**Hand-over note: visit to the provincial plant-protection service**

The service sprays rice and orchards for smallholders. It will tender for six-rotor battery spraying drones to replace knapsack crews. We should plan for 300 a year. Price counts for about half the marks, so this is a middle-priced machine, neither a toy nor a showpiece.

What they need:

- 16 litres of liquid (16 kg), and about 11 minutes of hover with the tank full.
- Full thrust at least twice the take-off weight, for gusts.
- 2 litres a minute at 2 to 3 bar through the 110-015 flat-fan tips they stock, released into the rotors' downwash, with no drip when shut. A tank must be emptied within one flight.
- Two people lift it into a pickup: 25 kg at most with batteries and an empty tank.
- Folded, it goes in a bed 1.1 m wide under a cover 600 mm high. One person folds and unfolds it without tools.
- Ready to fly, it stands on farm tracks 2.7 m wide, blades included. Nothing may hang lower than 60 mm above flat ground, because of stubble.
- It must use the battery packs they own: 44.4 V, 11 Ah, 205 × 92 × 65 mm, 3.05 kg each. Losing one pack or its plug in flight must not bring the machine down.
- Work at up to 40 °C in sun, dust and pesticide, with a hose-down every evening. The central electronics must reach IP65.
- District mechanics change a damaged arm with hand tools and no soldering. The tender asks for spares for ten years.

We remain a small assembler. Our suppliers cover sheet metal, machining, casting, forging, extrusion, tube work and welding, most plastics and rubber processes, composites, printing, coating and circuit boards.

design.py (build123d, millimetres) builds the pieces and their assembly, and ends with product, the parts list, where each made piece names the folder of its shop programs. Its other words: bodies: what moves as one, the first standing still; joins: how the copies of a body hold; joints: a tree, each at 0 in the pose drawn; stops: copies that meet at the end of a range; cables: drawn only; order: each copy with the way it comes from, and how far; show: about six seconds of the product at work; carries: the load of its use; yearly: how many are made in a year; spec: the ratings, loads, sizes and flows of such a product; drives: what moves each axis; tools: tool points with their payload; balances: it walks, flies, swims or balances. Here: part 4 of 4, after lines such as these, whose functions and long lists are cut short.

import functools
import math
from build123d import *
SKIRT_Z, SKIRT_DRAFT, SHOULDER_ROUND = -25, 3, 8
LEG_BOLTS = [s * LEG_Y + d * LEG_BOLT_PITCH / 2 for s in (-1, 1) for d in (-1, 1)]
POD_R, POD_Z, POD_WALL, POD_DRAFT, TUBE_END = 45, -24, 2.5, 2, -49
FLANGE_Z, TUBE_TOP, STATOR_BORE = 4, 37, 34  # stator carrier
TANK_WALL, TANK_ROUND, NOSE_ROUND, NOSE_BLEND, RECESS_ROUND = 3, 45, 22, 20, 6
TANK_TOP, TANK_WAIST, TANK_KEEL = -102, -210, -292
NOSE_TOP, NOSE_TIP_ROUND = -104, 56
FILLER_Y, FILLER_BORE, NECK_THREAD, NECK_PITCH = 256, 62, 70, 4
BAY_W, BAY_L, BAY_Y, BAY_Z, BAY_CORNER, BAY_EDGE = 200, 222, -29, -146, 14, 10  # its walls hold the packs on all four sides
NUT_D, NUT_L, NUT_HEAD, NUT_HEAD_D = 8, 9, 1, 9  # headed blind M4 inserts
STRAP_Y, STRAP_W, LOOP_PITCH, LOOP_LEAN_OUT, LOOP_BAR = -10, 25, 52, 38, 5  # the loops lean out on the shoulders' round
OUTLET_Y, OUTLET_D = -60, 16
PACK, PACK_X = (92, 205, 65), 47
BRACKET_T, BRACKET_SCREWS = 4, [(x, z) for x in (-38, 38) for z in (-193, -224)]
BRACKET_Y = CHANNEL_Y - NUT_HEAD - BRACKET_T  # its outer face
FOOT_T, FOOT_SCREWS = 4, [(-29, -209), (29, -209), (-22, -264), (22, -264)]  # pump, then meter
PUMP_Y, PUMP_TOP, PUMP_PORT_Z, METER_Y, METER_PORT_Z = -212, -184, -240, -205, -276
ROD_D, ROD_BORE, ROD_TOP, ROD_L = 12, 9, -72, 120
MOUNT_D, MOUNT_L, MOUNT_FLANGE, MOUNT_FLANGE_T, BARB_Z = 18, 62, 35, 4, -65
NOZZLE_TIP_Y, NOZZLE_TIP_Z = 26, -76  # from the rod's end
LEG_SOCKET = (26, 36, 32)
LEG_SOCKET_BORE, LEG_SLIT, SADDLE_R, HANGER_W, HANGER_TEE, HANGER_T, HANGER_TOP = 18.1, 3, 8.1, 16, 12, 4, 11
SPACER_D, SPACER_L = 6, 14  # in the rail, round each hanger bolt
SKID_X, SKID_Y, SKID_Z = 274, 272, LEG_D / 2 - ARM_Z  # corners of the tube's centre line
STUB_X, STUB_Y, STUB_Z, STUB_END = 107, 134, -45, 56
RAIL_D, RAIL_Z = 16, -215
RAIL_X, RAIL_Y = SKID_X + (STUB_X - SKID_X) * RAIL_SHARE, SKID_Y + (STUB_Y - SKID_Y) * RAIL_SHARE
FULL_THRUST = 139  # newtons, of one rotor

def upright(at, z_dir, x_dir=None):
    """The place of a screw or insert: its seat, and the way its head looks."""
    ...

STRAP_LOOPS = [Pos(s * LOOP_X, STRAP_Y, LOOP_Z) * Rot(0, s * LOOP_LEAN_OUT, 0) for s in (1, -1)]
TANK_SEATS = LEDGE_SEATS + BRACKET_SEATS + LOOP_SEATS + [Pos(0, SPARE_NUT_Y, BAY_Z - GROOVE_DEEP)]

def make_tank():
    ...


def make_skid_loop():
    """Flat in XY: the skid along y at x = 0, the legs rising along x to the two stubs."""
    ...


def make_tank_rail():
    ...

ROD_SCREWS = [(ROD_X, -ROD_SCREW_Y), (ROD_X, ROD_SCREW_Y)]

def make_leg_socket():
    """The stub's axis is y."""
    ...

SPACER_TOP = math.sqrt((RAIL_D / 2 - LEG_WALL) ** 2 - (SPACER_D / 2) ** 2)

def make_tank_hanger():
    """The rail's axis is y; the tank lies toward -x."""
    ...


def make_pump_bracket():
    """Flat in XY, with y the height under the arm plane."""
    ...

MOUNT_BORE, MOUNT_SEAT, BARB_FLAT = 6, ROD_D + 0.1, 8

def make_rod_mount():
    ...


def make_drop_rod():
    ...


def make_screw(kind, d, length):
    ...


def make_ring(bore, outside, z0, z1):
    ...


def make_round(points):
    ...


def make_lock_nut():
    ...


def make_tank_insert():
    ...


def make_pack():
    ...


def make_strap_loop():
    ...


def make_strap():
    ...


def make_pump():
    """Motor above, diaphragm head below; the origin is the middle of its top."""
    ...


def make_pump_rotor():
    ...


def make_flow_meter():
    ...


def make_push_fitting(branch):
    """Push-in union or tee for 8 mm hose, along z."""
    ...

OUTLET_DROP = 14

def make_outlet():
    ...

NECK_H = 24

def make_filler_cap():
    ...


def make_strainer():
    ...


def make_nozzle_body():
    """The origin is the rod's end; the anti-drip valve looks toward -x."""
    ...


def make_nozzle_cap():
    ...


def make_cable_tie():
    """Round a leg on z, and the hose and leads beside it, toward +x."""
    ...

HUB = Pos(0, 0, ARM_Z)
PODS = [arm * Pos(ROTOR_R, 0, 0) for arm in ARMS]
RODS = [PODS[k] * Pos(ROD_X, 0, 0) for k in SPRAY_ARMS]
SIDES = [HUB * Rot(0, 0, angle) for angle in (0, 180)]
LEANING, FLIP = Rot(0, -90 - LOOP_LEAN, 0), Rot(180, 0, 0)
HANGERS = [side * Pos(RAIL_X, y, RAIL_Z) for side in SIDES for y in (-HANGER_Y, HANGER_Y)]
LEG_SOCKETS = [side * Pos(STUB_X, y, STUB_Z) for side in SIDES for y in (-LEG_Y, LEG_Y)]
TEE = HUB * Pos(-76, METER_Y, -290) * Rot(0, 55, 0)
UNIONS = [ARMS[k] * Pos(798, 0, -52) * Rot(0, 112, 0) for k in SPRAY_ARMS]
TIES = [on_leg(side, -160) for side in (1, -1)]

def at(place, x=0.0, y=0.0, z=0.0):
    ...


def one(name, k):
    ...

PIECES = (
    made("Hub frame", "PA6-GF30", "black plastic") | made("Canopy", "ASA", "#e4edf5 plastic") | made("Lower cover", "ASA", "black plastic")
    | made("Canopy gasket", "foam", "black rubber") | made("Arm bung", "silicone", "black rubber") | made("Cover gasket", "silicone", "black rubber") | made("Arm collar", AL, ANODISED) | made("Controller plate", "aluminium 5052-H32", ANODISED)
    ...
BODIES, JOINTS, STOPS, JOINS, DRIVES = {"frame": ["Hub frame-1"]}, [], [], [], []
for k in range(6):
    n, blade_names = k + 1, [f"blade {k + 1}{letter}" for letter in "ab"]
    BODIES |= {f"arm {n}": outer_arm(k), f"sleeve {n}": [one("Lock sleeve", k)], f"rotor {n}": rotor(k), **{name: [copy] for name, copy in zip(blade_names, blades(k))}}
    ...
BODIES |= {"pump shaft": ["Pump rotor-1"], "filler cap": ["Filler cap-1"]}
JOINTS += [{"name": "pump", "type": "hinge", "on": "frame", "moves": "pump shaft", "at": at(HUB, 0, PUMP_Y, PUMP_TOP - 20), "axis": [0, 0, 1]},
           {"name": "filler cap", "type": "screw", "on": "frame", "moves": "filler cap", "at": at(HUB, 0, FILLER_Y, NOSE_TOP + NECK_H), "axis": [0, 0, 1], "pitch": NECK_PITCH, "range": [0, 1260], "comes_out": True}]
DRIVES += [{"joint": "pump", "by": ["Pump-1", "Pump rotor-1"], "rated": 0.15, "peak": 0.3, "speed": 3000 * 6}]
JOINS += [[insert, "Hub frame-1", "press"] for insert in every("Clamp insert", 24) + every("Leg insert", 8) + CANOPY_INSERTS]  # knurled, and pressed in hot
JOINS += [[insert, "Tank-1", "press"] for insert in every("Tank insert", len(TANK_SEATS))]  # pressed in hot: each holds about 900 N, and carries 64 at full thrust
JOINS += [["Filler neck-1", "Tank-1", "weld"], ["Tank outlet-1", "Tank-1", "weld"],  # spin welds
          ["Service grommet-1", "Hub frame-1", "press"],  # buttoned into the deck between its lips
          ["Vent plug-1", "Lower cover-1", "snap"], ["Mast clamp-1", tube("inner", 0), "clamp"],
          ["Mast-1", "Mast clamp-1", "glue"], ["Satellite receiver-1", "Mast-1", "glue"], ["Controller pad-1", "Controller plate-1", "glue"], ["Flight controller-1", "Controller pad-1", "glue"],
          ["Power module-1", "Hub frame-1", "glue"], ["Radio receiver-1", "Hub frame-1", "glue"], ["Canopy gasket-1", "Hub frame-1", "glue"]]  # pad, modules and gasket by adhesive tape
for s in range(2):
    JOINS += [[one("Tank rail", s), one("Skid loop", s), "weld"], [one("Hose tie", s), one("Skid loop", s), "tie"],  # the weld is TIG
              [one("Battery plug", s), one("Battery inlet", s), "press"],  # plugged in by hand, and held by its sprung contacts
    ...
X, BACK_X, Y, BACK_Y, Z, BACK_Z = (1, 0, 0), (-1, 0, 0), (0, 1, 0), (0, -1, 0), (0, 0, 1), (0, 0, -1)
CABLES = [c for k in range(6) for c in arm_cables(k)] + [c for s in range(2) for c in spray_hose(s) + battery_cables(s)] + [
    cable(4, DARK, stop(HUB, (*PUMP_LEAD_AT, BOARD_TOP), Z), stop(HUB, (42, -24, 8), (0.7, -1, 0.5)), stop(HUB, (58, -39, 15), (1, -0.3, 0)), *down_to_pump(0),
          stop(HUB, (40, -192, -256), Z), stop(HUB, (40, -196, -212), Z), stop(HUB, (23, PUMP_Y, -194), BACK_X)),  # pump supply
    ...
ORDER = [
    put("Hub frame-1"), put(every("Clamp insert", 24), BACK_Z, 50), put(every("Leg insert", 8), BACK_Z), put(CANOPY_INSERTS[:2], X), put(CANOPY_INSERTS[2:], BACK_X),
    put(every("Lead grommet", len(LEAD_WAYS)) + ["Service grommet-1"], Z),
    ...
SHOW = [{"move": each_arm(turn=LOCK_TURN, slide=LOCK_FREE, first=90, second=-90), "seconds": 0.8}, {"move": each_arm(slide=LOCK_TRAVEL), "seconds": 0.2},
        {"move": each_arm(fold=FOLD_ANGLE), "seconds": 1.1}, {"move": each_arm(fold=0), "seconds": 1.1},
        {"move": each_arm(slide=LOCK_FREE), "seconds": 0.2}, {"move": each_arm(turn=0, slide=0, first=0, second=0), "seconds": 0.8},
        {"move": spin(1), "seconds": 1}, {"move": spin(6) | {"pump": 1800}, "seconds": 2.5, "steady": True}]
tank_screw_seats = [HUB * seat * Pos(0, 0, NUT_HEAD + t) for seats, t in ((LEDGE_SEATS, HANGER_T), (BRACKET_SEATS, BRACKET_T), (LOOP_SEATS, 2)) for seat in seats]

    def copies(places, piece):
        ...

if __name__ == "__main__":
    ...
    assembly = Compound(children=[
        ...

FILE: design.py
        # skids and tank
        *copies([side * Pos(SKID_X, 0, SKID_Z) * LEANING for side in SIDES], make_skid_loop()),  # Skid loop
        *copies([side * Pos(RAIL_X, 0, RAIL_Z) * LEANING for side in SIDES], make_tank_rail()),  # Tank rail
        *copies(LEG_SOCKETS, make_leg_socket()),  # Leg socket
        *copies([side * Pos(STUB_X, y, SKIRT_Z - LEG_SOCKET[2]) * FLIP for side in SIDES for y in LEG_BOLTS], make_screw("ISO4762", 4, 40)),  # Leg bolt, thread lock
        *copies(HANGERS, make_tank_hanger()),  # Tank hanger
        *copies([hanger * Pos(0, 0, HANGER_TOP) for hanger in HANGERS], make_screw("ISO7380", 4, 25)),  # Hanger bolt
        *copies(HANGERS, make_ring(4.2, SPACER_D, SPACER_TOP - SPACER_L, SPACER_TOP)),  # Rail spacer
        *copies([hanger * Pos(0, 0, SPACER_TOP - SPACER_L) * FLIP for hanger in HANGERS], make_lock_nut()),  # Hanger nut
        HUB * make_tank(),  # Tank-1
        *copies([HUB * seat for seat in TANK_SEATS], make_tank_insert()),  # Tank insert
        *copies(tank_screw_seats, make_screw("ISO7380", 4, 10)),  # Tank screw, thread lock
        HUB * Pos(0, FILLER_Y, NOSE_TOP) * make_round([(27, -TANK_WALL), (FILLER_BORE / 2, -TANK_WALL), (FILLER_BORE / 2, 0), (40, 0), (40, 3), (33, 3), (33, NECK_H - 14), (NECK_THREAD / 2, NECK_H - 14),
                                                       (NECK_THREAD / 2, NECK_H), (30.2, NECK_H), (30.2, NECK_H - 2), (27, NECK_H - 2)]),  # Filler neck-1
        HUB * Pos(0, FILLER_Y, NOSE_TOP + NECK_H) * make_strainer(),  # Strainer-1
        HUB * Pos(0, FILLER_Y, NOSE_TOP + NECK_H) * make_filler_cap(),  # Filler cap-1
        HUB * Pos(0, OUTLET_Y, TANK_KEEL) * make_outlet(),  # Tank outlet-1
        *copies([HUB * place * Pos(0, 0, NUT_HEAD) for place in STRAP_LOOPS], make_strap_loop()),  # Strap loop
        *copies([HUB * Pos(s * PACK_X, BAY_Y, BAY_Z) for s in (-1, 1)], make_pack()),  # Battery pack
        HUB * Pos(0, STRAP_Y, 0) * make_strap(),  # Battery strap-1
        # pump and nozzles
        HUB * Pos(0, BRACKET_Y + BRACKET_T, 0) * Rot(90, 0, 0) * make_pump_bracket(),  # Pump bracket-1
        HUB * Pos(0, PUMP_Y, PUMP_TOP) * make_pump(),  # Pump-1
        HUB * Pos(0, PUMP_Y, PUMP_TOP) * make_pump_rotor(),  # Pump rotor-1
        HUB * Pos(0, METER_Y, METER_PORT_Z) * make_flow_meter(),  # Flow meter-1
        *copies([HUB * upright((x, BRACKET_Y - FOOT_T, z), BACK_Y) for x, z in FOOT_SCREWS], make_screw("ISO7380", 4, 8)),  # Foot screw, thread lock
        TEE * make_push_fitting(True),  # Hose tee-1
        *copies(UNIONS, make_push_fitting(False)),  # Hose union
        *copies(TIES, make_cable_tie()),  # Hose tie
        *copies([rod * Pos(0, 0, POD_Z) for rod in RODS], make_rod_mount()),  # Rod mount
        *copies([rod * Pos(0, y, POD_Z - MOUNT_FLANGE_T) * FLIP for rod in RODS for _, y in ROD_SCREWS], make_screw("ISO4762", 3, 8)),  # Mount screw, thread lock
        *copies([rod * upright((-BARB_FLAT, 0, BARB_Z), BACK_X) for rod in RODS], make_round([(2, -4.5), (3, -4.5), (3, 0), (4.8, 0), (4.8, 5), (3, 5), (3, 11), (3.6, 11), (2.8, 16), (2, 16)])),  # Hose barb
        *copies([rod * upright((-BARB_FLAT, 0, BARB_Z), BACK_X) for rod in RODS], make_ring(7.7, 8.7, 5.5, 10.5)),  # Hose clip
        *copies([rod * Pos(0, 0, ROD_TOP) for rod in RODS], make_drop_rod()),  # Drop rod
        *copies([rod * Pos(0, 0, ROD_TOP - ROD_L) for rod in RODS], make_nozzle_body()),  # Nozzle body
        *copies([rod * Pos(0, y, ROD_TOP - ROD_L + NOZZLE_TIP_Z) for rod in RODS for y in (-NOZZLE_TIP_Y, NOZZLE_TIP_Y)], make_nozzle_cap()),  # Nozzle cap
    ])

product = {
    "name": "Six-rotor agricultural spraying drone, 16 litres",
    "yearly": 300,
    "pieces": PIECES,
    "bodies": BODIES,
    "joins": JOINS,
    "joints": JOINTS,
    "stops": STOPS,
    "drives": DRIVES,
    "tools": [{"on": "Tank-1", "at": at(HUB, 0, 0, TANK_WAIST), "payload_kg": 16}],
    "balances": True,
    "cables": CABLES,
    "order": ORDER,
    "show": SHOW,
    "carries": [{"on": ["Tank-1"], "newtons": 157}],
    # 16 kg and two packs of 3.05 kg, without 0.9 kg of leads and hoses, which cut the flight with a full tank from 11.1 minutes to 10.7. The IP number is the hub's: air runs through the varnished motors, and the pods are sealed above and drained below
    "spec": {"grams": 22100, "volts": 44.4, "watts": 4220, "run_hours": 0.185, "ip": 65, "use": "vehicle, outdoor, wet", "rpm": 2100,
             "loads": [{"on": one("Stator carrier", k), "newtons": FULL_THRUST, "way": list(Z), "at": at(PODS[k], z=TUBE_TOP)} for k in (0, 1)],
             "flows": [{"of": "water", "bar": 0.03, "in": at(HUB, 0, FILLER_Y, NOSE_TOP + 10), "out": at(HUB, -28, OUTLET_Y, TANK_KEEL - OUTLET_DROP), "bore": 7},  # tank to pump
                       *[{"of": "water", "bar": 4, "in": at(rod, -BARB_FLAT - 3, 0, BARB_Z), "out": at(rod, 0, y, ROD_TOP - ROD_L + NOZZLE_TIP_Z - 12), "bore": 1}  # hose to tip
                         for rod in RODS for y in (-NOZZLE_TIP_Y, NOZZLE_TIP_Y)]]},
}
